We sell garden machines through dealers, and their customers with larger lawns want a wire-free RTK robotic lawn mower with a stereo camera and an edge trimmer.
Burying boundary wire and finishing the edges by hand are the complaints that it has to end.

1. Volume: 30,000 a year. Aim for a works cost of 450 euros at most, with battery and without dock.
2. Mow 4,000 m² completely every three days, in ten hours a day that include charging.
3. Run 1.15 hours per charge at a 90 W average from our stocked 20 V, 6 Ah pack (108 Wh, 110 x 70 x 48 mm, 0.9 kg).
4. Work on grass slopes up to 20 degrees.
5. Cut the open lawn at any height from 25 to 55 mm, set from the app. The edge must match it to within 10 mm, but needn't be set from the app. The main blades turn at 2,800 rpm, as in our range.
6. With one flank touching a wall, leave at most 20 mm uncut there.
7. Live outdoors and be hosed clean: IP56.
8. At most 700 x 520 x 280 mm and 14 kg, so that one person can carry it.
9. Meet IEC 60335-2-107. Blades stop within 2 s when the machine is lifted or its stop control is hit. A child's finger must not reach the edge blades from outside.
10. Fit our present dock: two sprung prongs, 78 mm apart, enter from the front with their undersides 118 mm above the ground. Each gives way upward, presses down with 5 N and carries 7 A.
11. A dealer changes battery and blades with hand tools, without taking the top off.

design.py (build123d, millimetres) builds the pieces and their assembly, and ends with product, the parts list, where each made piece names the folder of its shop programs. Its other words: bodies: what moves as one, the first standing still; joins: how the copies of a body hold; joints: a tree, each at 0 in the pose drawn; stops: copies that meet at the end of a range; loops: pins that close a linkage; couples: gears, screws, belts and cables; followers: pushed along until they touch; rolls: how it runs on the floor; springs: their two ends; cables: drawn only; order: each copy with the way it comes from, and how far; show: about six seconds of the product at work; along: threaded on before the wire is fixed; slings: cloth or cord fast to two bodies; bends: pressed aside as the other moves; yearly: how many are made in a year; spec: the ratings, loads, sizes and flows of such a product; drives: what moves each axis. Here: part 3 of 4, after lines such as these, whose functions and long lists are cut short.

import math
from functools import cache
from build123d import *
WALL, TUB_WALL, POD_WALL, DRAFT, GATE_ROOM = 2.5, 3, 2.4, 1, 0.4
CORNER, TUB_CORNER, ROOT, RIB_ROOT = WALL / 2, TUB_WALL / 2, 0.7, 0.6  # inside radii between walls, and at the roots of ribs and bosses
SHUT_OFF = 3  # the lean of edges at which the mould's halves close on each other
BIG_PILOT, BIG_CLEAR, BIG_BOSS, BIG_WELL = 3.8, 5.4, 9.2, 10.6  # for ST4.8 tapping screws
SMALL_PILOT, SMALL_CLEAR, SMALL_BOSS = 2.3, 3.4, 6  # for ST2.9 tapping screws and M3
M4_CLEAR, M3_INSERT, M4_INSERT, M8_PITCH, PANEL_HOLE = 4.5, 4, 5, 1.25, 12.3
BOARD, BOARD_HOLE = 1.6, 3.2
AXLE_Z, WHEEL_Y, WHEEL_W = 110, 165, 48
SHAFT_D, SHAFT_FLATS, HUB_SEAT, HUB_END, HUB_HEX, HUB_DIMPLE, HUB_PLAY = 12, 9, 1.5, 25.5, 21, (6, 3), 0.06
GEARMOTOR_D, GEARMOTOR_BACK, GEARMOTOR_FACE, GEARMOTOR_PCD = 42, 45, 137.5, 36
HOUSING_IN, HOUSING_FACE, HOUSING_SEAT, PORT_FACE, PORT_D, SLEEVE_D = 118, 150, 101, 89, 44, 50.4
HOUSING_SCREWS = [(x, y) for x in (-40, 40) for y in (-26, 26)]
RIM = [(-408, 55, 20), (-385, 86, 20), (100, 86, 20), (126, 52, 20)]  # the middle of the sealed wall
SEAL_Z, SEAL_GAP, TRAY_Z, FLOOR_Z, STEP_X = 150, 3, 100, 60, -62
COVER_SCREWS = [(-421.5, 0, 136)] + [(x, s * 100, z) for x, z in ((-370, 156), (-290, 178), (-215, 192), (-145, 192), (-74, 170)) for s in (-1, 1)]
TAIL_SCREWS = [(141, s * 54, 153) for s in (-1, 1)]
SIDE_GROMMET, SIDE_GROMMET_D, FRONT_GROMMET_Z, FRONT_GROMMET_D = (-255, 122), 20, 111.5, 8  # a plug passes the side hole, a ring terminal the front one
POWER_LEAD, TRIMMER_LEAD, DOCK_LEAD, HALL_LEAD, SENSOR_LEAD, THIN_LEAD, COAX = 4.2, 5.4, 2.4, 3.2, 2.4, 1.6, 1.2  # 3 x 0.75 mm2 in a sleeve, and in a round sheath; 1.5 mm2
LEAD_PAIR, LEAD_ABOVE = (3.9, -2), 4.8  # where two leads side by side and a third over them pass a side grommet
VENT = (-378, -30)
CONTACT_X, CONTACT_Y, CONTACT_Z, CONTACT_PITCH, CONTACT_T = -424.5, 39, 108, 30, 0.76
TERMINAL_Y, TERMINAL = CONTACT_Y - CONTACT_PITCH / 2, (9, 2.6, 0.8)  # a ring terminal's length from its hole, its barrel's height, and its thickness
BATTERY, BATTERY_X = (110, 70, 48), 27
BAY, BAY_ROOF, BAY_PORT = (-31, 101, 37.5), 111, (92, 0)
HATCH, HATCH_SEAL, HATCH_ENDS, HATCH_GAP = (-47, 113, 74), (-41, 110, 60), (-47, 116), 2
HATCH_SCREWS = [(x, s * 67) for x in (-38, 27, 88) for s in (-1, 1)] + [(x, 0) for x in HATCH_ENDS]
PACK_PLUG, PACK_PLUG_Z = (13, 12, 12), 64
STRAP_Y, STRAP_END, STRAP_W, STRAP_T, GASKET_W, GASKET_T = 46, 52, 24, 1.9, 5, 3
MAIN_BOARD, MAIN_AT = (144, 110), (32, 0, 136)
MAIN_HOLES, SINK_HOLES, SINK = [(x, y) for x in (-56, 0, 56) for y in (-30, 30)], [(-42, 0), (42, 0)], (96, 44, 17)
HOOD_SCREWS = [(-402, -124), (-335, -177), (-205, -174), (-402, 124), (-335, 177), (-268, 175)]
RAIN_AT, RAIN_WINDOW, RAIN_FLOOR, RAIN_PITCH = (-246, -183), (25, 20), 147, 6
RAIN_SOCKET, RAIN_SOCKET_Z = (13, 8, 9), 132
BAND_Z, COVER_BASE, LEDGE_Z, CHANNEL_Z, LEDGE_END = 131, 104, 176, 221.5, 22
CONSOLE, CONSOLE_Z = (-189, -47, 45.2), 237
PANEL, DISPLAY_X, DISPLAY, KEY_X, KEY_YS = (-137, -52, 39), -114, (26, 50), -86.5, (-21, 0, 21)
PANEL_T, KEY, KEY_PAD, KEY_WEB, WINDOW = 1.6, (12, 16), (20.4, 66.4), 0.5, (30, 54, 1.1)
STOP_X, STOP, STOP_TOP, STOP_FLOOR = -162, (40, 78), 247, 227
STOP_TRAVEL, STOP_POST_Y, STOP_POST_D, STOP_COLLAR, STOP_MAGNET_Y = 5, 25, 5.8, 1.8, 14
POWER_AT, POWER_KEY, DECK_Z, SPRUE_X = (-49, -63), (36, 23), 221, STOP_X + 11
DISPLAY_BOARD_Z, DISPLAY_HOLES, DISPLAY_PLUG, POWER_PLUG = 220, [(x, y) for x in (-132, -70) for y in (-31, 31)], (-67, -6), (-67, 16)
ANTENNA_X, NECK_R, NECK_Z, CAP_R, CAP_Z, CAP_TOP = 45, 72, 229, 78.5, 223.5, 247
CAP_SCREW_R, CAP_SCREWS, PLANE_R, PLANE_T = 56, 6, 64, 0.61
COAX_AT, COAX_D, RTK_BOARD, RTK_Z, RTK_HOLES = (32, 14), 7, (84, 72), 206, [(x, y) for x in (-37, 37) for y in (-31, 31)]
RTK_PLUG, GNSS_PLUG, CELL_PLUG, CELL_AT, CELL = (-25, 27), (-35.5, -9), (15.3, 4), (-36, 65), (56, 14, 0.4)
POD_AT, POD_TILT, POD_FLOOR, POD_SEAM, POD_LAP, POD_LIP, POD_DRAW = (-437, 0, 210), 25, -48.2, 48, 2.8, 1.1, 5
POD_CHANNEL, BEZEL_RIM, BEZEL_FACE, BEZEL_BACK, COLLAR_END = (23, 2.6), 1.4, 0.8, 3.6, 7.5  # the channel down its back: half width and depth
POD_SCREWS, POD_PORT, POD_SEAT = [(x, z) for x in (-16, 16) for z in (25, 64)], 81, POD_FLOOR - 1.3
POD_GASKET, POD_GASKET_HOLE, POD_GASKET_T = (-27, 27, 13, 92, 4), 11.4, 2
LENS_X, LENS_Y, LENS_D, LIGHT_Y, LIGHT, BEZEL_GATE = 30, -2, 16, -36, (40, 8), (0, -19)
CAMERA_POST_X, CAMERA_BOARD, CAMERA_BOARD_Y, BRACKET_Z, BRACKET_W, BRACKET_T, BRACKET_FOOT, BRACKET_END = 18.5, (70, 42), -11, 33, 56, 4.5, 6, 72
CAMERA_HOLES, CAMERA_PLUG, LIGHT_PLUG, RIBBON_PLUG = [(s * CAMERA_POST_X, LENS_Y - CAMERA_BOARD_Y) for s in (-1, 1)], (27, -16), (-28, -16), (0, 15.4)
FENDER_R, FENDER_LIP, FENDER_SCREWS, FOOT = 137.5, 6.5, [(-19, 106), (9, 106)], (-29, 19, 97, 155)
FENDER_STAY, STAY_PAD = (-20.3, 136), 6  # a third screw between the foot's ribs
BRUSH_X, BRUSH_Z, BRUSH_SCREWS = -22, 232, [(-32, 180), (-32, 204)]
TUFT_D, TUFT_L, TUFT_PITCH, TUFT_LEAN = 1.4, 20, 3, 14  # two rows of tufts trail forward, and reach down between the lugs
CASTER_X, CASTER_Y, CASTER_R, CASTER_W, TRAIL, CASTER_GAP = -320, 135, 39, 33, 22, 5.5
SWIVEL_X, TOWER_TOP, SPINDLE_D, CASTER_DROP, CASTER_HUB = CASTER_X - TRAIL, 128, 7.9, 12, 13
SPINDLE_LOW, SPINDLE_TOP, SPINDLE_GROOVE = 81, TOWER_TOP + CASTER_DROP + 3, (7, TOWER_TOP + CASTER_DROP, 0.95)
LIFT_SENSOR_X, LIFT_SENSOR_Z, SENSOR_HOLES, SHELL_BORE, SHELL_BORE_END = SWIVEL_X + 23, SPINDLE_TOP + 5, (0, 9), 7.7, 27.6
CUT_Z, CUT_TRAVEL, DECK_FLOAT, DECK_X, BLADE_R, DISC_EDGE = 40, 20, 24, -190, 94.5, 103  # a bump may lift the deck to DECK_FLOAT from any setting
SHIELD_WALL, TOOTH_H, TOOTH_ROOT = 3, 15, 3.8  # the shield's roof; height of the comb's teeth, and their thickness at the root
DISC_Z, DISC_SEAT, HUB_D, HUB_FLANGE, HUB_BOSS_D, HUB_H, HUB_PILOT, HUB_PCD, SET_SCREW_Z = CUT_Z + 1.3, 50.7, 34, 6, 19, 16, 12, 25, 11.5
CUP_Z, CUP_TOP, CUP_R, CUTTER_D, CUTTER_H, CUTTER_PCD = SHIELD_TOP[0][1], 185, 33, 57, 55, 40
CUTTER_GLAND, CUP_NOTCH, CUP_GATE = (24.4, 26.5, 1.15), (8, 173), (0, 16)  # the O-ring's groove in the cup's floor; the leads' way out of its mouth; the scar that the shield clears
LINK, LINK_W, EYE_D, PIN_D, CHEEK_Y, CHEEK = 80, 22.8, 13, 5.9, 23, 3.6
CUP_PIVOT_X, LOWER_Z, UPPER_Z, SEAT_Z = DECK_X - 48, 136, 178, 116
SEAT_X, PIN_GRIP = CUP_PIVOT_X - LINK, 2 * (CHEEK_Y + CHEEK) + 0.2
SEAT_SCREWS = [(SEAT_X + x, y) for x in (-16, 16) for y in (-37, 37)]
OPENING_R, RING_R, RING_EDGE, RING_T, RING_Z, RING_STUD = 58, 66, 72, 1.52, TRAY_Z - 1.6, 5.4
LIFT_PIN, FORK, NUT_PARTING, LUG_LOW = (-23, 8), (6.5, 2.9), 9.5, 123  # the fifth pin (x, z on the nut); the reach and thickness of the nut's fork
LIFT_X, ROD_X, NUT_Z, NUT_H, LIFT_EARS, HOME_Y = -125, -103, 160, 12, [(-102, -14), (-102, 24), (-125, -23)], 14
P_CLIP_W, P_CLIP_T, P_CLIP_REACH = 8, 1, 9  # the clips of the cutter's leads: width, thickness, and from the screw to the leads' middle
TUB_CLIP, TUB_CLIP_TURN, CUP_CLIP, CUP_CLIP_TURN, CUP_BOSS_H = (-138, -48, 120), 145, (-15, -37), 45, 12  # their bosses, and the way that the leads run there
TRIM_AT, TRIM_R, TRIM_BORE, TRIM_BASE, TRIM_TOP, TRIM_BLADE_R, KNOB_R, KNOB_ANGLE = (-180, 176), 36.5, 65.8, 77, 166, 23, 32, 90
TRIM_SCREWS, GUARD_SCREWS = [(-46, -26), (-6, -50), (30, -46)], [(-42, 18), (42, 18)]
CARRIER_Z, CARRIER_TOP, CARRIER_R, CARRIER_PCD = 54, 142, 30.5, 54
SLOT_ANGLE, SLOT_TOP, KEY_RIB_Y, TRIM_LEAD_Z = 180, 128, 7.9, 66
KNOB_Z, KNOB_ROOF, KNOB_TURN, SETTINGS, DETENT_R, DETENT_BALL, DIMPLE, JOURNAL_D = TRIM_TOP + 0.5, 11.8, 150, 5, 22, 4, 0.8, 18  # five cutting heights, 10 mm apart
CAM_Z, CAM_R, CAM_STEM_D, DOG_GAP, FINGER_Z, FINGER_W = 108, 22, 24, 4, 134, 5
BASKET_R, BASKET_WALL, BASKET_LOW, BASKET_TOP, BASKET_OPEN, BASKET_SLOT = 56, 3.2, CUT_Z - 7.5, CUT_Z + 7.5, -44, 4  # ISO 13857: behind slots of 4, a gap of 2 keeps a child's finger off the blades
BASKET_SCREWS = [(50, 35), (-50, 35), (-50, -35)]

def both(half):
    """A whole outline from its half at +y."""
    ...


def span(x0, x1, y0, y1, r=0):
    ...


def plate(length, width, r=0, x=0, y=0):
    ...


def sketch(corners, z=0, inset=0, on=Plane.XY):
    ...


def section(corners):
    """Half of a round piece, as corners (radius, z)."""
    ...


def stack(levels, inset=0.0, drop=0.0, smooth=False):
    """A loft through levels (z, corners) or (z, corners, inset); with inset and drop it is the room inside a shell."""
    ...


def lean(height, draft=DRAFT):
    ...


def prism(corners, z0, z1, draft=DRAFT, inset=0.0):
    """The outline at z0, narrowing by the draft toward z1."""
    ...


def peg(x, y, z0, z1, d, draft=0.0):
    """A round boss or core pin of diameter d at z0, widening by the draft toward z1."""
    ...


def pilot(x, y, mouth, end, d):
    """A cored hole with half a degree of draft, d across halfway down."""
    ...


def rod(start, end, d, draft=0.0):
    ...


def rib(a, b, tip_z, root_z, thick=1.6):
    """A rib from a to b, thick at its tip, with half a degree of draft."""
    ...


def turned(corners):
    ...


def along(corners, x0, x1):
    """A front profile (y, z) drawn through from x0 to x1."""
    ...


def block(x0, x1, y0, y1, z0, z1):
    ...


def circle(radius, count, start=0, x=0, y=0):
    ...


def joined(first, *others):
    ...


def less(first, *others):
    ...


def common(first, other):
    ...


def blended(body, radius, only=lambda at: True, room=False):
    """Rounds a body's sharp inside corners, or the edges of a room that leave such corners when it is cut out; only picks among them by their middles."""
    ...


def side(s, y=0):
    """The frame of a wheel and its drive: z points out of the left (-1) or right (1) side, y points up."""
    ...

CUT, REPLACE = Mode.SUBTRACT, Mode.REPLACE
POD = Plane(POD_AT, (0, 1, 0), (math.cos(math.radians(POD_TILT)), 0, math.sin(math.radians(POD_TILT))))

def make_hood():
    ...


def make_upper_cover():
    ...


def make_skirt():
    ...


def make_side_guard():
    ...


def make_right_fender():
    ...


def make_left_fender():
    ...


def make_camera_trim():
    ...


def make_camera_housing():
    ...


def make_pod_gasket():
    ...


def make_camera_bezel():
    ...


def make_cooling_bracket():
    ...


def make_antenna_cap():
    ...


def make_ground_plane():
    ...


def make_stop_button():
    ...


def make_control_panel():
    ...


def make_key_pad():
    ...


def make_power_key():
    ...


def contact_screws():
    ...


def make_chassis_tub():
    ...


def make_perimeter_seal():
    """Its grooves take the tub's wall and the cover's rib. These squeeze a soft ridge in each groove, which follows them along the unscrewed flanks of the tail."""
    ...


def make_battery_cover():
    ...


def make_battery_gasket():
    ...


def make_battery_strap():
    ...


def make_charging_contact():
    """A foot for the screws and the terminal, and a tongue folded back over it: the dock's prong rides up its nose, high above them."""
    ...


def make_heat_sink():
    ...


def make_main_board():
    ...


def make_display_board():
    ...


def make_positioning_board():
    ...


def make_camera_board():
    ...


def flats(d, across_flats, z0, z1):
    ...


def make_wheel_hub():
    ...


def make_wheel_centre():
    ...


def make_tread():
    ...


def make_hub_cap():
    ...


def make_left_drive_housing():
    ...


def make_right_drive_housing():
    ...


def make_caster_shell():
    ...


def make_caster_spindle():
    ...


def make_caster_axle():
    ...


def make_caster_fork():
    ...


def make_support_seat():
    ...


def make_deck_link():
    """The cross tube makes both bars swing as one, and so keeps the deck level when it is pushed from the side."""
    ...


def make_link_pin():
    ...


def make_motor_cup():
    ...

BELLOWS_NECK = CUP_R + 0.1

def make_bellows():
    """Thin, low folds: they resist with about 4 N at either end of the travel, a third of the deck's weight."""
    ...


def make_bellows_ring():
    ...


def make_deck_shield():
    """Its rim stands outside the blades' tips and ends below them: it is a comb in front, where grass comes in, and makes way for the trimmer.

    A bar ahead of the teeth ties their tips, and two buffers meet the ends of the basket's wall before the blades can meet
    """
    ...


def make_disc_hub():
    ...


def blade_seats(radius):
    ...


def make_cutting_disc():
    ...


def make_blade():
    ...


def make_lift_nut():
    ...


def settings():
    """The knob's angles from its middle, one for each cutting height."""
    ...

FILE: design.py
def slot_land():
    """A leaning land round the housing's slot, hidden by the side guard."""
    low, top = TRAY_Z + TUB_WALL, SLOT_TOP + 1
    return Rot(0, 0, SLOT_ANGLE) * common(peg(0, 0, top, low, 2 * TRIM_R - 0.4, SHUT_OFF), prism(span(29, 42, -KEY_RIB_Y - 4.5, KEY_RIB_Y + 4.5), low, top, SHUT_OFF))


def make_trimmer_housing():
    low, high, root = TRAY_Z + TUB_WALL, TRAY_Z + 2 * TUB_WALL, TRIM_R - 0.1
    flange = [(-52, 25, 6), (-54, -30, 8), (-10, -58, 8), (37, -54, 8), (37, -18, 10), (50, 10, 6), (50, 25, 6)]
    with BuildPart() as housing:
        revolve(section([(0, TRIM_BASE), (TRIM_R - 0.5, TRIM_BASE), (TRIM_R, low), (TRIM_R - 0.9, TRIM_TOP, 3), (0, TRIM_TOP)]), Axis.Z)
        coved = turned([(0, low - 3), (root, low - 3), (root, low, CORNER), (70, low), (70, high), (root, high, CORNER), (root, high + 3), (0, high + 3)])
        add([common(coved, stack([(low - 4, flange, lean(4, 3)), (low, flange), (high + 4, flange, lean(TUB_WALL + 4, 3))])), slot_land()])
        add([blended(peg(0, 0, TRIM_TOP - WALL, TRIM_BASE - 2, TRIM_BORE, 0.5), CORNER, room=True), peg(0, 0, TRIM_TOP - 4, TRIM_TOP + 1, JOURNAL_D + 0.3)], mode=CUT)
        # the detent's dimples, and the mark that the knob's ticks are read against
        add([Rot(0, 0, KNOB_ANGLE + a) * peg(DETENT_R, 0, TRIM_TOP - DIMPLE, TRIM_TOP + 1, DETENT_BALL * math.tan(math.radians(22.5)), 45) for a in settings()], mode=CUT)
        add(Rot(0, 0, KNOB_ANGLE) * prism(span(KNOB_R, TRIM_R + 1, -0.5, 0.5), TRIM_TOP - 0.9, TRIM_TOP + 1, 0), mode=CUT)
        # the slot that keys the carrier and lets the leads out
        add(Rot(0, 0, SLOT_ANGLE) * prism(span(29, 39, -KEY_RIB_Y - 0.7, KEY_RIB_Y + 0.7), TRIM_BASE - 1, SLOT_TOP, 0.5, -0.6), mode=CUT)
        add([peg(x, y, low - 1, high + 1, BIG_CLEAR) for x, y in TRIM_SCREWS + GUARD_SCREWS], mode=CUT)
    return housing.part


def carrier_form(inset=0.0):
    return peg(0, 0, CARRIER_Z - bool(inset), CARRIER_TOP, 2 * (CARRIER_R - inset), -0.6)


def canopy_form(inset=0.0):
    """The carrier's roof over the trimmer's blades."""
    top, rim = CARRIER_Z + WALL - inset, BASKET_R - inset
    return turned([(0, BASKET_TOP - inset), (rim, BASKET_TOP - inset), (rim - 0.1, BASKET_TOP + 1.5 - 0.5 * inset), (42 - 0.25 * inset, top, 6), (0, top)])


def basket_lugs(z0, z1):
    return [Rot(0, 0, math.degrees(math.atan2(y, x))) * prism(span(BASKET_R - 9, math.hypot(x, y) + 5.5, -5.5, 5.5, 5.2), z0, z1) for x, y in BASKET_SCREWS]


def carrier_flutes(grow=0.0):
    """They core the motor's screw bosses out."""
    flute = both([(28.2 - grow, 0.8 + grow / 2), (32, 3.8 + 1.3 * grow)])
    return [Rot(0, 0, SLOT_ANGLE + a) * prism(flute, CARRIER_Z + 13 - grow, CARRIER_TOP + 1, -0.6) for a in (60, 180, 300)]


def carrier_window():
    """The motor's plugs pass this window."""
    return Rot(0, 0, SLOT_ANGLE) * prism(span(24, CARRIER_R + 1.4, -KEY_RIB_Y + 1.1, KEY_RIB_Y - 1.1), CARRIER_Z - 1, TRIM_LEAD_Z + 8, SHUT_OFF)


def make_trimmer_carrier():
    with BuildPart() as carrier:
        webs = [rib((0.7 * x, 0.7 * y), (0.95 * x, 0.95 * y), BASKET_TOP + 6.5, BASKET_TOP + 1, 2) for x, y in BASKET_SCREWS]
        add(joined(canopy_form(), *basket_lugs(BASKET_TOP, BASKET_TOP + WALL), *webs, *[peg(x, y, BASKET_TOP, BASKET_TOP + 7, 2 * M4_INSERT, -1) for x, y in BASKET_SCREWS]))
        add([canopy_form(WALL), prism(span(-45, 45, -70, BASKET_OPEN), BASKET_TOP - 1, CARRIER_Z + 4)] + [peg(x, y, BASKET_TOP - 1, BASKET_TOP + 8, M4_INSERT) for x, y in BASKET_SCREWS], mode=CUT)
        add([peg(x, y, CARRIER_Z + 3, BASKET_TOP, BIG_WELL - 0.8, 0.6) for x, y in GUARD_SCREWS], mode=CUT)  # a driver reaches the side guard's screws through these
        add(carrier_form())
        add(blended(carrier.part, CORNER, lambda at: at.Z > CARRIER_Z + 1 and math.hypot(at.X, at.Y) < CARRIER_R + 1), mode=REPLACE)
        add([rib(a, b, CARRIER_TOP, CARRIER_Z, 1.2) for a, b in zip(circle(28.5, 4, 45), circle(32.65, 4, 45))])
        add([Rot(0, 0, SLOT_ANGLE) * rib((28, s * KEY_RIB_Y), (35, s * KEY_RIB_Y), SLOT_TOP - CUT_TRAVEL - 1, CARRIER_Z, 1.2) for s in (-1, 1)])
        bosses = [peg(x, y, CARRIER_Z, CARRIER_TOP, SMALL_BOSS - 0.6, 0.5) for x, y in circle(CARRIER_PCD / 2, 3, SLOT_ANGLE - 180)]
        # the finger that rests on the cam
        finger = Rot(0, 0, KNOB_ANGLE) * joined(along(span(-FINGER_W / 2, FINGER_W / 2, FINGER_Z + FINGER_W / 2, CARRIER_TOP), CAM_R - 5.5, CARRIER_R), rod((CAM_R - 5.5, 0, FINGER_Z + FINGER_W / 2), (CARRIER_R, 0, FINGER_Z + FINGER_W / 2), FINGER_W))
        add(less(carrier_form(WALL), *bosses, finger), mode=CUT)
        add(carrier_window(), mode=CUT)
        add([pilot(x, y, CARRIER_Z - 1, CARRIER_Z + 10, SMALL_PILOT) for x, y in circle(CARRIER_PCD / 2, 3, SLOT_ANGLE - 180)], mode=CUT)
        add(carrier_flutes(), mode=CUT)
    return carrier.part


def basket_room():
    rim = BASKET_R - BASKET_WALL
    return turned([(0, BASKET_LOW + TUB_WALL), (rim - 0.6, BASKET_LOW + TUB_WALL, 1.5), (rim, BASKET_TOP + 1), (0, BASKET_TOP + 1)])


def make_trimmer_guard():
    """A basket round and under the blades, open only toward the main disc. Its slots run the way the mower goes, and each bar is tied at both ends."""
    with BuildPart() as guard:
        revolve(section([(0, BASKET_LOW), (BASKET_R - 0.7, BASKET_LOW, 4.5), (BASKET_R, BASKET_TOP), (0, BASKET_TOP)]), Axis.Z)
        add(basket_lugs(BASKET_TOP, BASKET_TOP - TUB_WALL))
        add([basket_room(), prism(span(-45, 45, -70, BASKET_OPEN), BASKET_LOW - 1, BASKET_TOP + 1)], mode=CUT)
        add([prism(plate(60, BASKET_SLOT, 0, s * 36, y), BASKET_LOW, BASKET_TOP - TUB_WALL) for s in (-1, 1) for y in range(BASKET_OPEN + 2 * BASKET_SLOT, BASKET_R - 2 * BASKET_SLOT, 2 * BASKET_SLOT)], mode=CUT)
        add([peg(x, y, BASKET_TOP - 4, BASKET_TOP + 1, M4_CLEAR) for x, y in BASKET_SCREWS], mode=CUT)
    return guard.part


def dog_slots(z0, z1):
    """Room for two arcs of the knob's journal, by which it turns the cam."""
    return less(peg(0, 0, z0, z1, JOURNAL_D + 0.2), peg(0, 0, z0, z1, JOURNAL_D - 4.2), block(-20, 20, 0.1 - DOG_GAP, DOG_GAP - 0.1, z0, z1))


def make_trimmer_cam():
    """A cup whose rim is a ramp. The carrier's finger rests on it and may lift off it; a post ends the ramp both ways."""
    top, inside, lead, run = TRIM_TOP - WALL, CAM_R - 3, 360 * CUT_TRAVEL / KNOB_TURN, KNOB_TURN + 20
    middle = FINGER_Z + FINGER_W / 2 * (1 - math.hypot(1, lead / (2 * math.pi * (inside + 0.3))))
    ramp = Face.make_surface_from_curves(*[Edge.make_helix(lead, lead * run / 180, r) for r in (inside - 2, CAM_R + 2)])
    over_ramp = Pos(0, 0, middle - lead * run / 360) * Rot(0, 0, -run) * Solid.extrude(ramp, (0, 0, 60))
    reach = (40 * math.cos(math.radians(KNOB_TURN)), 40 * math.sin(math.radians(KNOB_TURN)))
    post = Pos(0, 0.24) * prism(both([(0, 0), reach]), CAM_Z, top, 0.55, FINGER_W / 2 - 0.2)  # set aside by its draft, as the finger meets one flank low and the other high
    with BuildPart() as cam:
        revolve(section([(0, CAM_Z), (CAM_R, CAM_Z), (CAM_R - 0.5, top - 1), (inside + 0.5, top - 1), (inside, CAM_Z + WALL, CORNER), (0, CAM_Z + WALL)]), Axis.Z)
        add(less(over_ramp, post), mode=CUT)
        add(peg(0, 0, top, CAM_Z + 1, CAM_STEM_D, 0.55))
        add(peg(0, 0, top - TUB_WALL, CAM_Z - 1, CAM_STEM_D - 2 * WALL, 0.55), mode=CUT)
        add(blended(cam.part, CORNER, lambda at: math.hypot(at.X, at.Y) < CAM_STEM_D / 2 + 1), mode=REPLACE)
        add([peg(0, 0, top - 4, top + 1, BIG_CLEAR), dog_slots(top - 4, top + 1)], mode=CUT)
    return cam.part


def make_trimmer_knob():
    bar, low, roof = plate(2 * KNOB_R - 9, 10, 4), TRIM_TOP - WALL - KNOB_Z, KNOB_ROOF
    with BuildPart() as knob:
        revolve(section([(0, 0), (KNOB_R, 0), (KNOB_R - 0.2, 5.6, 1.2), (KNOB_R - 4, 5.6), (KNOB_R - 4.6, 5.2), (12, 8, 40), (0, 8)]), Axis.Z)
        add(prism(bar, 4, 14, 8))
        add([Rot(0, 0, a) * prism(span(KNOB_R - 3.6, KNOB_R + 1, -0.4, 0.4), 5.2, 6, 0) for a in settings()], mode=CUT)  # a tick for each height
        # journal, screw boss and the detent's pocket
        inside = [less(peg(0, 0, 0, 13, JOURNAL_D, 1), peg(0, 0, 0, 13, JOURNAL_D - 4, -1)), peg(0, 0, 0, 13, BIG_BOSS, 1), peg(DETENT_R, 0, 0, 13, DETENT_BALL + 3.4, 1)]
        add(less(joined(turned([(0, 0), (KNOB_R - 2.2, 0), (KNOB_R - 2.4, 3), (12, 5.8), (0, 5.8)]), prism(bar, 1, roof, 8, 1.8)), *inside), mode=CUT)
        journal = less(peg(0, 0, 0, low - TUB_WALL, JOURNAL_D, -0.7), peg(0, 0, 0, low - TUB_WALL, JOURNAL_D - 4, 0.7))
        add([less(journal, prism(plate(40, 2 * DOG_GAP), low - TUB_WALL, low)), peg(0, 0, 0, low, BIG_BOSS, -1)])
        add([pilot(0, 0, low - 1, roof, BIG_PILOT), peg(DETENT_R, 0, roof, -1, DETENT_BALL + 0.1, 0.55)], mode=CUT)
    return knob.part


def make_trimmer_disc():
    bosses, holes = blade_seats(TRIM_BLADE_R)
    with BuildPart() as disc:
        add([peg(0, 0, DISC_Z, DISC_Z + 2.8, 62, -3), peg(0, 0, DISC_Z + 9.2, DISC_Z + 1, 14, 2), *bosses])
        add(holes + [peg(0, 0, DISC_Z - 1, DISC_Z + 3.2, 8.8), peg(0, 0, DISC_Z, DISC_Z + 6, M4_CLEAR), flats(8.1, 6.6, DISC_Z + 5, DISC_Z + 10)], mode=CUT)
    return disc.part



def round_part(*corners):
    with BuildPart() as part:
        revolve(section(list(corners)), Axis.Z)
    return part.part


def tube(outer, bore, height, z=0):
    return round_part((bore / 2, z), (outer / 2, z), (outer / 2, z + height), (bore / 2, z + height))


def make_screw(d, length, head, high, tapping=False):
    tip = [(0.1 * d, -length), (d / 2, 0.8 * d - length)] if tapping else [(0.39 * d, -length), (d / 2, 0.12 * d - length)]
    with BuildPart() as screw:
        revolve(section([(0, -length), *tip, (d / 2, 0), (head / 2, 0), (head / 2, high, high * 0.45), (0, high)]), Axis.Z)
        add([prism(plate(*size), high * 0.4, high, 0) for size in ((d * 0.9, d * 0.2), (d * 0.2, d * 0.9))], mode=CUT)
    return screw.part


def make_hexagon(flats_across, high, bore, collar=0.0):
    with BuildPart() as part:
        extrude(sketch(circle(flats_across / math.sqrt(3), 6)), high, dir=(0, 0, 1))
        if collar:
            add(peg(0, 0, high, high + collar, 12.2, -20))
        Hole(bore / 2)
    return part.part


def make_dowel(d, length):
    return round_part((0, 0), (0.4 * d, 0), (d / 2, 0.1 * d), (d / 2, length - 0.1 * d), (0.4 * d, length), (0, length))


def make_e_clip(groove, outside, thickness=0.7):
    with BuildPart() as clip:
        add(tube(outside, groove, thickness))
        extrude(sketch([(0, -0.4 * groove), (outside, -0.7 * groove), (outside, 0.7 * groove), (0, 0.4 * groove)]), 1, dir=(0, 0, 1), mode=CUT)
    return clip.part


def make_o_ring(bore, cord):
    with BuildPart() as ring:
        Torus((bore + cord) / 2, cord / 2)
    return ring.part


def make_box(length, width, height, r=1.0, holes=(), d=SMALL_CLEAR):
    with BuildPart() as box:
        extrude(sketch(plate(length, width, r)), height, dir=(0, 0, 1))
        for x, y in holes:
            add(peg(x, y, 0, height, d), mode=CUT)
    return box.part


def make_wheel_gearmotor():
    r, face = GEARMOTOR_D / 2, GEARMOTOR_FACE
    with BuildPart() as motor:
        revolve(section([(0, GEARMOTOR_BACK), (r, GEARMOTOR_BACK, 2), (r, face - 47), (r - 0.6, face - 47), (r - 0.6, face - 45), (r, face - 45), (r, face), (13.95, face), (13.95, face + 2), (10, face + 2), (10, face),
                         (SHAFT_D / 2 + 0.05, face), (SHAFT_D / 2 + 0.05, face - 18), (0, face - 18)]), Axis.Z)
        add([peg(x, y, face - 10, face, 3) for x, y in circle(GEARMOTOR_PCD / 2, 4, 45)], mode=CUT)
    return motor.part


def make_wheel_shaft():
    """The flats end short of the hub's face, so the nut clamps the hub against their shoulders."""
    start, end = WHEEL_Y + HUB_SEAT, WHEEL_Y + HUB_END
    with BuildPart() as shaft:
        add([peg(0, 0, GEARMOTOR_FACE - 18, start, SHAFT_D), flats(SHAFT_D, SHAFT_FLATS, start, end - 2), peg(0, 0, end - 2, end + 13.5, 8)])
    return shaft.part


def make_cutter_motor():
    face, r = CUP_Z + TUB_WALL, CUTTER_D / 2
    with BuildPart() as motor:
        revolve(section([(4.05, face - 2), (11, face - 2), (11, face), (r, face), (r, face + CUTTER_H, 3), (0, face + CUTTER_H), (0, face + 30), (4.05, face + 30)]), Axis.Z)
        add([peg(x, y, face, face + 11, 4) for x, y in circle(CUTTER_PCD / 2, 6)], mode=CUT)
    return motor.part


def make_cutter_shaft():
    with BuildPart() as shaft:
        add(peg(0, 0, DISC_SEAT, CUP_Z + TUB_WALL + 30, 7.98))
        add(Pos(0, 0, DISC_SEAT + SET_SCREW_Z) * block(-5, -3.3, -4, 4, -2.5, 2.5), mode=CUT)  # the flat is shut at both ends, so the hub can't slip off past its set screw
    return shaft.part


def make_lift_gearmotor():
    top = NUT_Z - CUT_TRAVEL
    with BuildPart() as motor:
        extrude(sketch(span(-16, 14, -16, 30, 3), SEAT_Z), top - 2 - SEAT_Z, dir=(0, 0, 1))
        add([rod((0, 29, SEAT_Z + 12), (0, 62, SEAT_Z + 12), 24), peg(0, 0, top - 3, top, 15)])
        add([prism(span(min(x - LIFT_X - 4.5, 0), x - LIFT_X + 4.5, y - 4.5, y + (4.5 if x > LIFT_X else 10), 2), SEAT_Z, SEAT_Z + 2, 0) for x, y in LIFT_EARS][:2] + [prism(span(-4.5, 4.5, -27.5, -10, 2), SEAT_Z, SEAT_Z + 2, 0)])
        add([peg(0, 0, top - 16, top, 8.1)] + [peg(x - LIFT_X, y, SEAT_Z, SEAT_Z + 2, SMALL_CLEAR) for x, y in LIFT_EARS], mode=CUT)
    return motor.part


def make_lift_screw():
    groove = NUT_Z + NUT_H + CUT_TRAVEL
    return round_part((0, NUT_Z - CUT_TRAVEL - 16), (4, NUT_Z - CUT_TRAVEL - 16), (4, groove), (3, groove), (3, groove + 0.75), (4, groove + 0.75), (4, groove + 2.5), (0, groove + 2.5))

def make_trimmer_motor():
    with BuildPart() as motor:
        revolve(section([(4.05, CARRIER_Z - 2.5), (CARRIER_R, CARRIER_Z - 2.5), (CARRIER_R, CARRIER_Z), (22.5, CARRIER_Z), (22.5, CARRIER_Z + 22, 2), (0, CARRIER_Z + 22), (0, CARRIER_Z + 16), (4.05, CARRIER_Z + 16)]), Axis.Z)
        add([peg(x, y, CARRIER_Z - 3, CARRIER_Z, SMALL_CLEAR) for x, y in circle(CARRIER_PCD / 2, 3, SLOT_ANGLE - 180)], mode=CUT)
    return motor.part


def make_trimmer_shaft():
    with BuildPart() as shaft:
        add([flats(8, 6.5, DISC_Z + 5, DISC_Z + 9.7), peg(0, 0, DISC_Z + 9.7, CARRIER_Z + 16, 8)])
        add(peg(0, 0, DISC_Z + 5, DISC_Z + 18, 4), mode=CUT)
    return shaft.part


def make_blade_screw():
    with BuildPart() as screw:
        revolve(section([(0, CUT_Z - 2.5), (5.5, CUT_Z - 2.5, 1.5), (5.5, CUT_Z), (3.35, CUT_Z), (3.35, DISC_Z), (2, DISC_Z), (2, DISC_Z + 5.7), (0, DISC_Z + 5.7)]), Axis.Z)
        extrude(sketch(circle(1.7, 6), CUT_Z - 2.5), 2, dir=(0, 0, 1), mode=CUT)
    return screw.part


def make_stereo_camera():
    with BuildPart() as camera:
        extrude(sketch(plate(2 * LENS_X + 22, 22, 4, 0, LENS_Y), 12), 9, dir=(0, 0, 1))
        for s in (-1, 1):
            add([peg(s * LENS_X, LENS_Y, 5.2, 12, LENS_D), peg(s * LENS_X, LENS_Y, 4.6, 6, LENS_D - 4), peg(s * CAMERA_POST_X, LENS_Y, 21, BRACKET_Z - 1 - BOARD, 6)])
            add(peg(s * CAMERA_POST_X, LENS_Y, 11, BRACKET_Z, SMALL_CLEAR), mode=CUT)
    return camera.part


def make_fill_light():
    with BuildPart() as light:
        extrude(sketch(plate(*LIGHT, 3.5, 0, LIGHT_Y), 0.8), 2.8, dir=(0, 0, 1))
        extrude(sketch(plate(LIGHT[0] + 8, LIGHT[1] + 6, 2, 0, LIGHT_Y), 3.6), 4, dir=(0, 0, 1))
    return light.part


def make_wheel_brush():
    (x, y0), (_, y1) = BRUSH_SCREWS
    middle = (y0 + y1) / 2
    with BuildPart() as brush:
        extrude(sketch(span(x - 4 - BRUSH_X, 5, -21, 21, 2), BRUSH_Z - 3), 3, dir=(0, 0, 1))
        add([Pos(s * TUFT_PITCH / 2, y, BRUSH_Z - 3) * Rot(0, TUFT_LEAN, 0) * peg(0, 0, 1, -TUFT_L, TUFT_D) for s in (-1, 1) for y in range(-18, 19, TUFT_PITCH)])
        add([peg(x - BRUSH_X, y - middle, BRUSH_Z - 4, BRUSH_Z, SMALL_CLEAR) for y in (y0, y1)], mode=CUT)
    return brush.part


def make_grommet(hole, *leads):
    """It has a hole (x, y, d) for each lead, drawn stretched to that lead's size, and its waist is 0.6 larger than the wall's hole.

    A slit to each hole lets it on to leads that have their plugs; the wall presses the slits shut, so they aren't drawn
    """
    waist, rim, nose = hole / 2 + 0.3, 0.56 * hole + 0.6, hole / 2 - 0.5
    with BuildPart() as grommet:
        revolve(section(both([(0, 3.2), (nose, 3.2), (rim, 1.9), (rim, 1.45), (waist, 1.45)])), Axis.Z)
        add([peg(x, y, -4, 4, d) for x, y, d in leads], mode=CUT)
    return grommet.part


def make_cable_clip():
    """A P-clip, screwed shut; the leads run along x. Its round bore of 6 is drawn stretched over the two leads that it squeezes."""
    t, wide = P_CLIP_T, POWER_LEAD + HALL_LEAD
    with BuildPart() as clip:
        with BuildSketch(Plane.YZ):
            with Locations((-P_CLIP_W / 2, 0)):
                Rectangle(P_CLIP_REACH + P_CLIP_W / 2, 2 * t, align=Align.MIN)
            with Locations((P_CLIP_REACH, t + POWER_LEAD / 2)):
                SlotOverall(wide + 2 * t, POWER_LEAD + 2 * t)
                SlotOverall(wide, POWER_LEAD, mode=CUT)
        extrude(amount=P_CLIP_W / 2, both=True)
        Hole(SMALL_CLEAR / 2)
    return clip.part


def make_ring_terminal():
    length, height, t = TERMINAL
    with BuildPart() as terminal:
        extrude(sketch(span(-3, length - 2, -3, 3, 2.8)), t, dir=(0, 0, 1))
        add(rod((length - 5.5, 0, height), (length, 0, height), 4))
        add([peg(0, 0, 0, t, BOARD_HOLE), rod((length - 5.5, 0, height), (length, 0, height), DOCK_LEAD)], mode=CUT)
    return terminal.part


def make_rain_socket():
    length, width, height = RAIN_SOCKET
    with BuildPart() as socket:
        extrude(sketch(plate(length, width, 3)), height, dir=(0, 0, 1))
        add([peg(s * RAIN_PITCH / 2, 0, 1.5, height, 2.46) for s in (-1, 1)], mode=CUT)
    return socket.part


def make_ball(d):
    with BuildPart() as ball:
        Sphere(d / 2)
    return ball.part


def make_battery():
    (length, width, height), x, z = PACK_PLUG, BAY_PORT[0] - BATTERY_X, PACK_PLUG_Z + PACK_PLUG[2] - FLOOR_Z
    with BuildPart() as battery:
        extrude(sketch(plate(*BATTERY[:2], 5)), BATTERY[2], dir=(0, 0, 1))
        add(block(BATTERY[0] / 2 - 1, x + length / 2, -width / 2, width / 2, z, z + 10))  # its socket looks down, at the hatch
        add(prism(plate(length - 3, width - 4, 1, x), z, z + 6, 0), mode=CUT)
    return battery.part


def make_battery_plug():
    length, width, height = PACK_PLUG
    with BuildPart() as plug:
        extrude(sketch(plate(length, width, 1)), height, dir=(0, 0, 1))
        add(prism(plate(length - 2.9, width - 3.9, 1), height, height + 5.5, 0))
    return plug.part


def make_vent():
    return round_part((0, -5), (9.5, -5, 1), (9.5, 0), (8.3, 0), (8.3, -1.15), (6.3, -1.15), (6.3, 0), (6, 0), (6, 10), (0, 10))


def make_disc(d, thickness):
    return round_part((0, 0), (d / 2, 0), (d / 2, thickness), (0, thickness))


def make_power_switch():
    return round_part((0, -12), (5.5, -12), (5.5, -8), (6, -8), (6, 0), (7, 0), (7, 1), (3, 1), (3, 2), (0, 2))


def make_lift_sensor():
    with BuildPart() as sensor:
        extrude(sketch(span(-28, SENSOR_HOLES[1] + 5, -6, 6, 2)), 3, dir=(0, 0, 1))
        with Locations([(u, 0) for u in SENSOR_HOLES]):
            Hole(SMALL_CLEAR / 2)
    return sensor.part


# ======== Assembly

SIDES = (-1, 1)
UNDER = Rot(180, 0, 0)  # a screw that goes in from below
TRIM = Pos(*TRIM_AT, 0)
MAIN_BLADES, TRIM_BLADES = circle(BLADE_R, 3, 0, DECK_X), circle(TRIM_BLADE_R, 3, 0, *TRIM_AT)
LIFT_AT = (LIFT_X + LIFT_PIN[0], 0, NUT_Z + LIFT_PIN[1])
PIVOTS = [(x, z) for x in (SEAT_X, CUP_PIVOT_X) for z in (LOWER_Z, UPPER_Z)] + [LIFT_AT[::2]]
CLIP_SEATS = [Pos(TUB_CLIP) * Rot(0, 0, TUB_CLIP_TURN), Pos(DECK_X, 0) * Pos(*CUP_CLIP, CUP_TOP) * Rot(0, 0, CUP_CLIP_TURN)]
CABLE_CLIPS = {"frame": CLIP_SEATS[0], "deck": CLIP_SEATS[1] * Pos(0, 0, 2 * P_CLIP_T) * UNDER}  # on the cup the clip's loop hangs down, before the notch
SPRING_WAY = Vector(LINK, 0, LOWER_Z - UPPER_Z).normalized()
SPRING_FROM, SPRING_TO = Vector(SEAT_X, 0, UPPER_Z) + SPRING_WAY * (PIN_D / 2), Vector(CUP_PIVOT_X, 0, LOWER_Z) - SPRING_WAY * (PIN_D / 2)
STOP_SEAT = STOP_FLOOR + STOP_COLLAR + 1.6
DECK_SPRING, STOP_SPRING = (8, 0.9, (SPRING_TO - SPRING_FROM).length), (8.4, 0.6, STOP_TOP - 2.2 - STOP_SEAT)  # outside, wire, fitted length
DETENT_AT, BALL_Z = circle(DETENT_R, 1, KNOB_ANGLE, *TRIM_AT)[0], TRIM_TOP - DIMPLE + DETENT_BALL / 2
DETENT_SPRING = (3.8, 0.5, KNOB_Z + KNOB_ROOF - BALL_Z - 1.5)


def make_deck_spring():
    return tube(DECK_SPRING[0], DECK_SPRING[0] - 2 * DECK_SPRING[1], DECK_SPRING[2])


def make_stop_spring():
    return tube(STOP_SPRING[0], STOP_SPRING[0] - 2 * STOP_SPRING[1], STOP_SPRING[2])


def make_detent_spring():
    return tube(DETENT_SPRING[0], DETENT_SPRING[0] - 2 * DETENT_SPRING[1], DETENT_SPRING[2])


def drive(s, x=0, y=0, z=0):
    return side(s).location * Pos(x, y, z)


def caster(s, out=1, z=0):
    """The frame of a caster's wheel; out turns it to either shell."""
    return Plane((CASTER_X, s * CASTER_Y, CASTER_R), (out, 0, 0), (0, -out, 0)).location * Pos(0, 0, z)


def pod(x=0, y=0, z=0):
    return POD.location * Pos(x, y, z)


if __name__ == "__main__":
    big_screw, small_screw = make_screw(4.8, 16, 9.1, 4, True), make_screw(2.9, 9.5, 5.5, 2.4, True)
    (m3x6, m3x8, m3x20, m3x25), (m4x10, m4x12) = [make_screw(3, length, 5.6, 2.4) for length in (6, 8, 20, 25)], [make_screw(4, length, 8, 3.1) for length in (10, 12)]
    inner_608, outer_608, inner_6001, outer_6001 = tube(12.5, 8, 7), tube(22, 12.6, 7), tube(17.1, 12, 8), tube(28, 17.2, 8)
    insert, magnet, spindle_clip, pin_clip, axle = tube(M4_INSERT, 4, 6, -6), make_dowel(6, 3), make_e_clip(7, 14, 0.9), make_e_clip(5, 11), make_caster_axle()
    centre, tread, hub_cap, gearmotor, wheel_shaft = make_wheel_centre(), make_tread(), make_hub_cap(), make_wheel_gearmotor(), make_wheel_shaft()
    shell, fork, spindle, link, pin, blade, blade_screw = make_caster_shell(), make_caster_fork(), make_caster_spindle(), make_deck_link(), make_link_pin(), make_blade(), make_blade_screw()
    contact, brush, stop_spring, lift_sensor = make_charging_contact(), make_wheel_brush(), make_stop_spring(), make_lift_sensor()
    lock_nut, terminal, (lead_x, lead_y) = make_hexagon(13, 6.8, 8, 2.4), make_ring_terminal(), LEAD_PAIR
    blade_places = [Pos(x, y, 0) * Rot(0, 0, 120 * k) for ring in (MAIN_BLADES, TRIM_BLADES) for k, (x, y) in enumerate(ring)]
    main_x, _, main_z = MAIN_AT
    assembly = Compound(children=[
        make_chassis_tub(),  # Chassis tub-1
        make_upper_cover(),  # Upper cover-1
        make_perimeter_seal(),  # Perimeter seal-1
        make_hood(),  # Hood-1
        make_skirt(),  # Skirt-1
        make_side_guard(),  # Side guard-1
        make_left_fender(),  # Left fender-1
        make_right_fender(),  # Right fender-1
        *[Pos(x, y, z - TUB_WALL) * UNDER * big_screw for x, y, z in COVER_SCREWS + TAIL_SCREWS],  # Cover screw
        *[Pos(x, y, BAND_Z - WALL) * UNDER * big_screw for x, y in HOOD_SCREWS],  # Hood screw
        *[TRIM * Pos(x, y, TRAY_Z + TUB_WALL) * UNDER * big_screw for x, y in GUARD_SCREWS],  # Guard screw
        *[Pos(x, s * y, LEDGE_Z + pad) * big_screw for s in SIDES for (x, y), pad in zip(FENDER_SCREWS + [FENDER_STAY], (TUB_WALL, TUB_WALL, STAY_PAD))],  # Fender screw
        *[Pos(BRUSH_X, s * (BRUSH_SCREWS[0][1] + BRUSH_SCREWS[1][1]) / 2, 0) * brush for s in SIDES],  # Wheel brush
        *[Pos(x, s * y, BRUSH_Z - 3) * UNDER * small_screw for s in SIDES for x, y in BRUSH_SCREWS],  # Brush screw
        Pos(SIDE_GROMMET[0], -RIM[1][1], SIDE_GROMMET[1]) * Rot(90, 0, 0) * make_grommet(SIDE_GROMMET_D, (-lead_x, lead_y, SENSOR_LEAD), (lead_x, lead_y, SENSOR_LEAD)),  # Left grommet-1
        Pos(SIDE_GROMMET[0], RIM[1][1], SIDE_GROMMET[1]) * Rot(90, 0, 0) * make_grommet(SIDE_GROMMET_D, (-lead_x, lead_y, HALL_LEAD), (lead_x, lead_y, TRIMMER_LEAD), (0, LEAD_ABOVE, SENSOR_LEAD)),  # Right grommet-1
        *[Plane.YZ.location * Pos(s * TERMINAL_Y, FRONT_GROMMET_Z, RIM[0][0]) * make_grommet(FRONT_GROMMET_D, (0, 0, DOCK_LEAD)) for s in SIDES],  # Front grommet
        Pos(*VENT, TRAY_Z) * make_vent(),  # Vent-1
        Pos(*VENT, TRAY_Z - 0.575) * make_o_ring(13, 1.5),  # Vent O-ring-1
        Pos(*VENT, TRAY_Z + TUB_WALL) * make_hexagon(15, 2.8, 12),  # Vent nut-1
        *[Pos(CONTACT_X, s * CONTACT_Y, CONTACT_Z) * contact for s in SIDES],  # Charging contact
        *[Pos(x, y, CONTACT_Z) * tube(M3_INSERT, 3, 5, -5) for x, y in contact_screws()],  # Contact insert
        *[Pos(CONTACT_X, s * TERMINAL_Y, CONTACT_Z + CONTACT_T) * terminal for s in SIDES],  # Ring terminal
        *[Pos(x, y, CONTACT_Z + CONTACT_T + TERMINAL[2] * (abs(y) < CONTACT_Y)) * m3x6 for x, y in contact_screws()],  # Contact screw
        *[Pos(RAIN_AT[0] + s * RAIN_PITCH / 2, RAIN_AT[1], RAIN_SOCKET_Z + 2) * make_dowel(2.5, 24) for s in SIDES],  # Rain sensor pin
        Pos(*RAIN_AT, RAIN_SOCKET_Z) * make_rain_socket(),  # Rain socket-1
        # battery and main board
        Pos(BATTERY_X, 0, FLOOR_Z) * make_battery(),  # Battery-1
        Pos(*BAY_PORT, PACK_PLUG_Z) * make_battery_plug(),  # Battery plug-1
        Pos(BATTERY_X, 0, BAY_ROOF - 4) * make_box(90, 56, 4, 3),  # Battery pad-1
        Pos(BATTERY_X, 0, FLOOR_Z - STRAP_T) * make_battery_strap(),  # Battery strap-1
        *[Pos(BATTERY_X, s * STRAP_Y, FLOOR_Z - STRAP_T) * UNDER * small_screw for s in SIDES],  # Strap screw
        Pos(0, 0, FLOOR_Z - GASKET_T) * make_battery_gasket(),  # Battery gasket-1
        make_battery_cover(),  # Battery cover-1
        *[Pos(x, y, FLOOR_Z) * UNDER * insert for x, y in HATCH_SCREWS],  # Hatch insert
        *[Pos(x, y, FLOOR_Z - HATCH_GAP - WALL) * UNDER * m4x12 for x, y in HATCH_SCREWS],  # Hatch screw
        Pos(MAIN_AT) * make_main_board(),  # Main board-1
        Pos(main_x, 0, main_z - 1) * make_box(*SINK[:2], 1, 1, SINK_HOLES),  # Main thermal pad-1
        Pos(main_x, 0, main_z - 1) * make_heat_sink(),  # Heat sink-1
        *[Pos(main_x + x, y, main_z + BOARD) * m3x8 for x, y in SINK_HOLES],  # Sink screw
        *[Pos(main_x + x, y, main_z + BOARD) * small_screw for x, y in MAIN_HOLES],  # Main board screw
        # wheel drives
        drive(-1) * make_left_drive_housing(),  # Left drive housing-1
        drive(1) * make_right_drive_housing(),  # Right drive housing-1
        *[drive(s, x, y, HOUSING_SEAT + TUB_WALL) * big_screw for s in SIDES for x, y in HOUSING_SCREWS],  # Housing screw
        *[drive(s, z=PORT_FACE + 1) * make_o_ring(45, 2.5) for s in SIDES],  # Port O-ring
        *[drive(s) * gearmotor for s in SIDES],  # Wheel gearmotor
        *[drive(s) * wheel_shaft for s in SIDES],  # Wheel shaft
        *[drive(s, x, y, HOUSING_FACE) * tube(7, 3, 1) for s in SIDES for x, y in circle(GEARMOTOR_PCD / 2, 4, 45)],  # Sealing washer
        *[drive(s, x, y, HOUSING_FACE + 1) * m3x20 for s in SIDES for x, y in circle(GEARMOTOR_PCD / 2, 4, 45)],  # Gearmotor screw, thread lock
        *[drive(s, z=GEARMOTOR_FACE + 2.2) * inner_6001 for s in SIDES],  # Wheel bearing inner ring
        *[drive(s, z=GEARMOTOR_FACE + 2.2) * outer_6001 for s in SIDES],  # Wheel bearing outer ring
        *[drive(s, z=HOUSING_FACE + 1) * tube(22, SHAFT_D, 5) for s in SIDES],  # Shaft seal
        *[drive(s, z=WHEEL_Y) * make_wheel_hub() for s in SIDES],  # Wheel hub
        *[drive(s, z=WHEEL_Y) * centre for s in SIDES],  # Wheel centre
        *[drive(s, z=WHEEL_Y) * tread for s in SIDES],  # Tread
        *[drive(s, z=WHEEL_Y + HUB_END) * tube(16, 8.4, 1.6) for s in SIDES],  # Wheel washer
        *[drive(s, z=WHEEL_Y + HUB_END + 1.6) * lock_nut for s in SIDES],  # Wheel nut
        *[drive(s, z=WHEEL_Y + WHEEL_W - 3) * hub_cap for s in SIDES],  # Hub cap
        # casters
        *[caster(s) * fork for s in SIDES],  # Caster fork
        *[Pos(SWIVEL_X, s * CASTER_Y, 0) * spindle for s in SIDES],  # Caster spindle
        *[Pos(SWIVEL_X, s * CASTER_Y, TOWER_TOP + CASTER_DROP) * spindle_clip for s in SIDES],  # Spindle clip
        *[Pos(SWIVEL_X, s * CASTER_Y, z) * inner_608 for s in SIDES for z in (TRAY_Z, TOWER_TOP - 7)],  # Swivel 2RS bearing inner ring
        *[Pos(SWIVEL_X, s * CASTER_Y, z) * outer_608 for s in SIDES for z in (TRAY_Z, TOWER_TOP - 7)],  # Swivel 2RS bearing outer ring
        *[Pos(SWIVEL_X, s * CASTER_Y, TRAY_Z + 7) * tube(12, 8.2, TOWER_TOP - TRAY_Z - 14) for s in SIDES],  # Bearing spacer
        *[caster(s, out, CASTER_HUB - 7) * inner_608 for s in SIDES for out in SIDES],  # Caster 2RS bearing inner ring
        *[caster(s, out, CASTER_HUB - 7) * outer_608 for s in SIDES for out in SIDES],  # Caster 2RS bearing outer ring
        *[caster(s) * axle for s in SIDES],  # Caster axle
        *[caster(s, out) * shell for s in SIDES for out in SIDES],  # Caster shell
        *[Pos(SWIVEL_X, s * CASTER_Y, SPINDLE_TOP) * magnet for s in SIDES],  # Spindle magnet
        *[Pos(LIFT_SENSOR_X, s * CASTER_Y, LIFT_SENSOR_Z) * lift_sensor for s in SIDES],  # Lift sensor
        *[Pos(LIFT_SENSOR_X + u, s * CASTER_Y, LIFT_SENSOR_Z + 3) * small_screw for s in SIDES for u in SENSOR_HOLES],  # Sensor screw
        # cutting deck
        Pos(SEAT_X, 0, 0) * make_support_seat(),  # Support seat-1
        *[Pos(x, y, SEAT_Z + TUB_WALL) * big_screw for x, y in SEAT_SCREWS],  # Seat screw
        *[Pos(SEAT_X, 0, z) * link for z in (LOWER_Z, UPPER_Z)],  # Deck link
        *[Pos(x, -PIN_GRIP / 2, z) * Rot(-90, 0, 0) * pin for x, z in PIVOTS],  # Link pin
        *[Pos(x, PIN_GRIP / 2, z) * Rot(-90, 0, 0) * Rot(0, 0, 90) * pin_clip for x, z in PIVOTS],  # Pin clip
        Plane(SPRING_FROM, z_dir=SPRING_WAY).location * make_deck_spring(),  # Deck spring-1
        Pos(DECK_X, 0, 0) * make_motor_cup(),  # Motor cup-1
        Pos(DECK_X, 0, 0) * make_cutter_motor(),  # Cutter motor-1
        Pos(DECK_X, 0, 0) * make_cutter_shaft(),  # Cutter shaft-1
        *[Pos(x, y, CUP_Z) * UNDER * m4x12 for x, y in circle(CUTTER_PCD / 2, 3, 60, DECK_X)],  # Cutter motor screw, thread lock
        Pos(DECK_X, 0, CUP_Z + TUB_WALL - CUTTER_GLAND[2] / 2) * make_o_ring(49, 1.5),  # Cutter O-ring-1
        *[place * make_cable_clip() for place in CABLE_CLIPS.values()],  # Cable clip
        *[place * Pos(0, 0, 2 * P_CLIP_T) * small_screw for place in CLIP_SEATS],  # Cable clip screw
        Pos(DECK_X, 0, 0) * make_bellows(),  # Bellows-1
        Pos(DECK_X, 0, TRAY_Z - 13.5) * tube(2 * BELLOWS_NECK + 4.7, 2 * BELLOWS_NECK + 3.5, 7),  # Bellows clamp-1
        Pos(DECK_X, 0, RING_Z - RING_T) * make_bellows_ring(),  # Bellows ring-1
        *[Pos(x, y, RING_Z - RING_T) * UNDER * small_screw for x, y in circle(RING_R, 6, 30, DECK_X)],  # Ring screw
        Pos(DECK_X, 0, 0) * make_deck_shield(),  # Deck shield-1
        *[Pos(x, y, CUP_Z - SHIELD_WALL) * UNDER * m4x12 for x, y in circle(CUTTER_PCD / 2, 3, 0, DECK_X)],  # Shield screw, thread lock
        Pos(DECK_X, 0, DISC_SEAT) * make_disc_hub(),  # Disc hub-1
        Pos(DECK_X - 9.3, 0, DISC_SEAT + SET_SCREW_Z) * Rot(0, -90, 0) * round_part((0, -6), (1.55, -6), (2, -5.5), (2, 0), (0, 0)),  # Hub set screw, thread lock-1
        Pos(DECK_X, 0, 0) * make_cutting_disc(),  # Cutting disc-1
        *[Pos(x, y, DISC_SEAT - 3) * UNDER * m4x10 for x, y in circle(HUB_PCD / 2, 3, 0, DECK_X)],  # Disc screw, thread lock
        *[place * Pos(0, 0, DISC_Z) * UNDER * insert for place in blade_places],  # Blade insert
        *[place * Pos(0, 0, CUT_Z) * blade for place in blade_places],  # Blade
        *[place * blade_screw for place in blade_places],  # Blade screw
        # deck lift
        Pos(LIFT_X, 0, 0) * make_lift_gearmotor(),  # Lift gearmotor-1
        Pos(LIFT_X, 0, 0) * make_lift_screw(),  # Lift lead screw-1
        *[Pos(x, y, SEAT_Z + 2) * small_screw for x, y in LIFT_EARS],  # Lift motor screw
        Pos(LIFT_X, 0, NUT_Z) * make_lift_nut(),  # Lift nut-1
        Pos(LIFT_X, 0, NUT_Z + NUT_H + CUT_TRAVEL) * make_e_clip(6, 12),  # Lift stop clip-1
        Pos(ROD_X, 0, TRAY_Z + TUB_WALL + 1) * make_dowel(5, 90),  # Guide rod-1
        Pos(LIFT_X, HOME_Y, NUT_Z + 1) * magnet,  # Home magnet-1
        Pos(LIFT_X, HOME_Y + 1, NUT_Z - CUT_TRAVEL - 2) * make_box(12, 12, 1.6),  # Home sensor-1
        # edge trimmer
        TRIM * make_trimmer_housing(),  # Trimmer housing-1
        *[TRIM * Pos(x, y, TRAY_Z + 2 * TUB_WALL) * big_screw for x, y in TRIM_SCREWS],  # Trimmer screw
        TRIM * Pos(0, 0, KNOB_Z) * Rot(0, 0, KNOB_ANGLE) * make_trimmer_knob(),  # Trimmer knob-1
        TRIM * Rot(0, 0, KNOB_ANGLE) * make_trimmer_cam(),  # Trimmer cam-1
        TRIM * Pos(0, 0, TRIM_TOP - WALL - TUB_WALL) * UNDER * big_screw,  # Cam screw-1
        Pos(*DETENT_AT, BALL_Z) * make_ball(DETENT_BALL),  # Detent ball-1
        Pos(*DETENT_AT, KNOB_Z + KNOB_ROOF - DETENT_SPRING[2]) * make_detent_spring(),  # Detent spring-1
        TRIM * make_trimmer_carrier(),  # Trimmer carrier-1
        TRIM * make_trimmer_motor(),  # Trimmer motor-1
        TRIM * make_trimmer_shaft(),  # Trimmer shaft-1
        *[TRIM * Pos(x, y, CARRIER_Z - 2.5) * UNDER * small_screw for x, y in circle(CARRIER_PCD / 2, 3, SLOT_ANGLE - 180)],  # Trimmer motor screw
        TRIM * make_trimmer_disc(),  # Trimmer disc-1
        TRIM * Pos(0, 0, DISC_Z + 3.2) * UNDER * m4x12,  # Trimmer disc screw, thread lock-1
        TRIM * make_trimmer_guard(),  # Trimmer guard-1
        *[TRIM * Pos(x, y, BASKET_TOP) * UNDER * insert for x, y in BASKET_SCREWS],  # Basket insert
        *[TRIM * Pos(x, y, BASKET_TOP - TUB_WALL) * UNDER * m4x10 for x, y in BASKET_SCREWS],  # Basket screw, thread lock
        # console and antenna
        Pos(STOP_X, 0, 0) * make_stop_button(),  # Stop button-1
        *[Pos(STOP_X, s * STOP_POST_Y, STOP_FLOOR + 0.75) * make_o_ring(5.5, 1.5) for s in SIDES],  # Stop O-ring
        *[Pos(STOP_X, s * STOP_POST_Y, STOP_FLOOR + STOP_COLLAR) * tube(12, 6.4, 1.6) for s in SIDES],  # Spring seat washer
        *[Pos(STOP_X, s * STOP_POST_Y, STOP_SEAT) * stop_spring for s in SIDES],  # Stop spring
        *[Pos(STOP_X, s * STOP_POST_Y, STOP_FLOOR - WALL - 0.8) * tube(9, 3.2, 0.8) for s in SIDES],  # Stop washer
        *[Pos(STOP_X, s * STOP_POST_Y, STOP_FLOOR - WALL - 0.8) * UNDER * small_screw for s in SIDES],  # Stop screw
        *[Pos(STOP_X, s * STOP_MAGNET_Y, STOP_FLOOR + STOP_TRAVEL + 0.5) * magnet for s in SIDES],  # Stop magnet

        Pos(0, 0, CONSOLE_Z - 1) * make_control_panel(),  # Control panel-1
        Pos(KEY_X, 0, CONSOLE_Z - 1) * make_key_pad(),  # Key pad-1
        Pos(DISPLAY_X, 0, CONSOLE_Z - 1) * make_box(*WINDOW, 2),  # Display window-1
        Pos(*POWER_AT, DECK_Z - WALL - 2) * make_hexagon(14, 2, 12),  # Switch nut-1
        Pos(*POWER_AT, DECK_Z) * make_power_key(),  # Power key-1
        Pos(*POWER_AT, DECK_Z) * make_power_switch(),  # Power switch-1
        Pos(0, 0, DISPLAY_BOARD_Z) * make_display_board(),  # Display board-1
        Pos(DISPLAY_X, 0, DISPLAY_BOARD_Z + BOARD) * make_box(*DISPLAY, 13),  # Display-1
        *[Pos(x, y, DISPLAY_BOARD_Z) * UNDER * small_screw for x, y in DISPLAY_HOLES],  # Display board screw
        Pos(ANTENNA_X, 0, 0) * make_antenna_cap(),  # Antenna cap-1
        Pos(ANTENNA_X, 0, NECK_Z + 0.75) * make_o_ring(132, 2),  # Antenna O-ring-1
        Pos(ANTENNA_X, 0, NECK_Z) * make_ground_plane(),  # Ground plane-1
        Pos(ANTENNA_X, 0, NECK_Z + PLANE_T) * make_box(50, 50, 10, 5),  # Patch antenna-1
        *[Pos(x, y, NECK_Z - WALL) * UNDER * small_screw for x, y in circle(CAP_SCREW_R, CAP_SCREWS, 0, ANTENNA_X)],  # Cap screw
        Pos(*CELL_AT, DECK_Z - WALL - CELL[2]) * make_box(*CELL),  # Cellular antenna-1
        Pos(ANTENNA_X, 0, RTK_Z + BOARD) * UNDER * make_positioning_board(),  # Positioning board-1
        *[Pos(ANTENNA_X + x, y, RTK_Z) * UNDER * small_screw for x, y in RTK_HOLES],  # Positioning board screw
        # camera pod
        pod() * make_camera_trim(),  # Camera trim-1
        pod() * make_camera_housing(),  # Camera housing-1
        pod() * make_camera_bezel(),  # Camera bezel-1
        *[pod(s * LENS_X, LENS_Y, BEZEL_BACK - 1) * make_disc(LENS_D, 1) for s in SIDES],  # Lens window
        *[pod(s * LENS_X, LENS_Y, 4.4) * make_o_ring(12, 2) for s in SIDES],  # Lens sealing ring
        pod() * make_fill_light(),  # Fill light-1
        pod() * make_cooling_bracket(),  # Cooling bracket-1
        pod(0, CAMERA_BOARD_Y, BRACKET_Z - 1) * make_box(BRACKET_W - 4, 38, 1, 1, CAMERA_HOLES),  # Camera thermal pad-1
        pod(0, CAMERA_BOARD_Y, BRACKET_Z - 1) * Rot(0, 180, 0) * make_camera_board(),  # Camera board-1
        pod() * make_stereo_camera(),  # Stereo camera-1
        *[pod(s * CAMERA_POST_X, LENS_Y, 12) * UNDER * m3x25 for s in SIDES],  # Camera screw
        pod(0, (POD_FLOOR + POD_SEAT + POD_GASKET_T) / 2) * Rot(90, 0, 0) * make_pod_gasket(),  # Pod gasket-1
        *[pod(x, POD_SEAT - WALL, z) * Rot(90, 0, 0) * tube(9, 4.3, 0.8) for x, z in POD_SCREWS],  # Pod washer
        *[pod(x, POD_SEAT - WALL - 0.8, z) * Rot(90, 0, 0) * m4x12 for x, z in POD_SCREWS],  # Pod screw
    ])


# ======== Product

def copies(name, first, last=None):
    """Copies 1 to first of a piece, or first to last."""
    return [f"{name}-{k}" for k in (range(1, first + 1) if last is None else range(first, last + 1))]


def made(name, material, finish, **more):
    return {name: {"folder": name.lower().replace(" ", "_"), "material": material, "finish": finish, **more}}


def bought(name, what, finish=None, grams=None, **more):
    return {name: {"bought": what, **({"finish": finish} if finish else {}), **({"grams": grams} if grams else {}), **more}}


def thread(d, start, end, male=False, pitch=None):
    return {"male": male, "d": d, "pitch": pitch or {3: 0.5, 4: 0.7, 8: M8_PITCH}[d], "from": list(start), "to": list(end)}


def put(names, way=None, travel=60, **more):
    return {"put": [names] if isinstance(names, str) else names, **({"from": list(way), "travel": travel} if way else {}), **more}


def group(name, *steps):
    return {"group": name, "steps": list(steps)}


def hinge(name, on, at, axis, moves=None, **more):
    return {"name": name, "type": "hinge", "on": on, "moves": moves or name, "at": list(at), "axis": list(axis), **more}


def slide(name, on, moves, at, low, high, **more):
    return {"name": name, "type": "slide", "on": on, "moves": moves, "at": list(at), "axis": [0, 0, 1], "range": [low, high], **more}


def cable(d, finish, *way):
    """A cable through points (x, y, z) on the frame, or (body, x, y, z); it runs on toward the next one."""
    on, at = [p[0] if len(p) > 3 else "frame" for p in way], [Vector(*p[-3:]) for p in way]
    ahead = [(b - a).normalized() for a, b in zip(at, at[1:])]
    return {"d": d, "finish": finish, "through": [[body, [round(v, 1) for v in p], [round(v, 2) for v in (a + b).normalized()]] for body, p, a, b in zip(on, at, ahead[:1] + ahead, ahead + ahead[-1:])]}


UP, DOWN, FRONT, LEFT, RIGHT = (0, 0, 1), (0, 0, -1), (-1, 0, 0), (0, -1, 0), (0, 1, 0)
POD_BACK, POD_DOWN, POD_FRONT = tuple(POD.z_dir), tuple(-POD.y_dir), tuple(-POD.z_dir)
POD_MOUTH = tuple(-POD.z_dir.rotate(Axis((0, 0, 0), POD.x_dir), POD_DRAW))  # the way that its core is drawn
HANDS = [(1, -1, "left"), (2, 1, "right")]
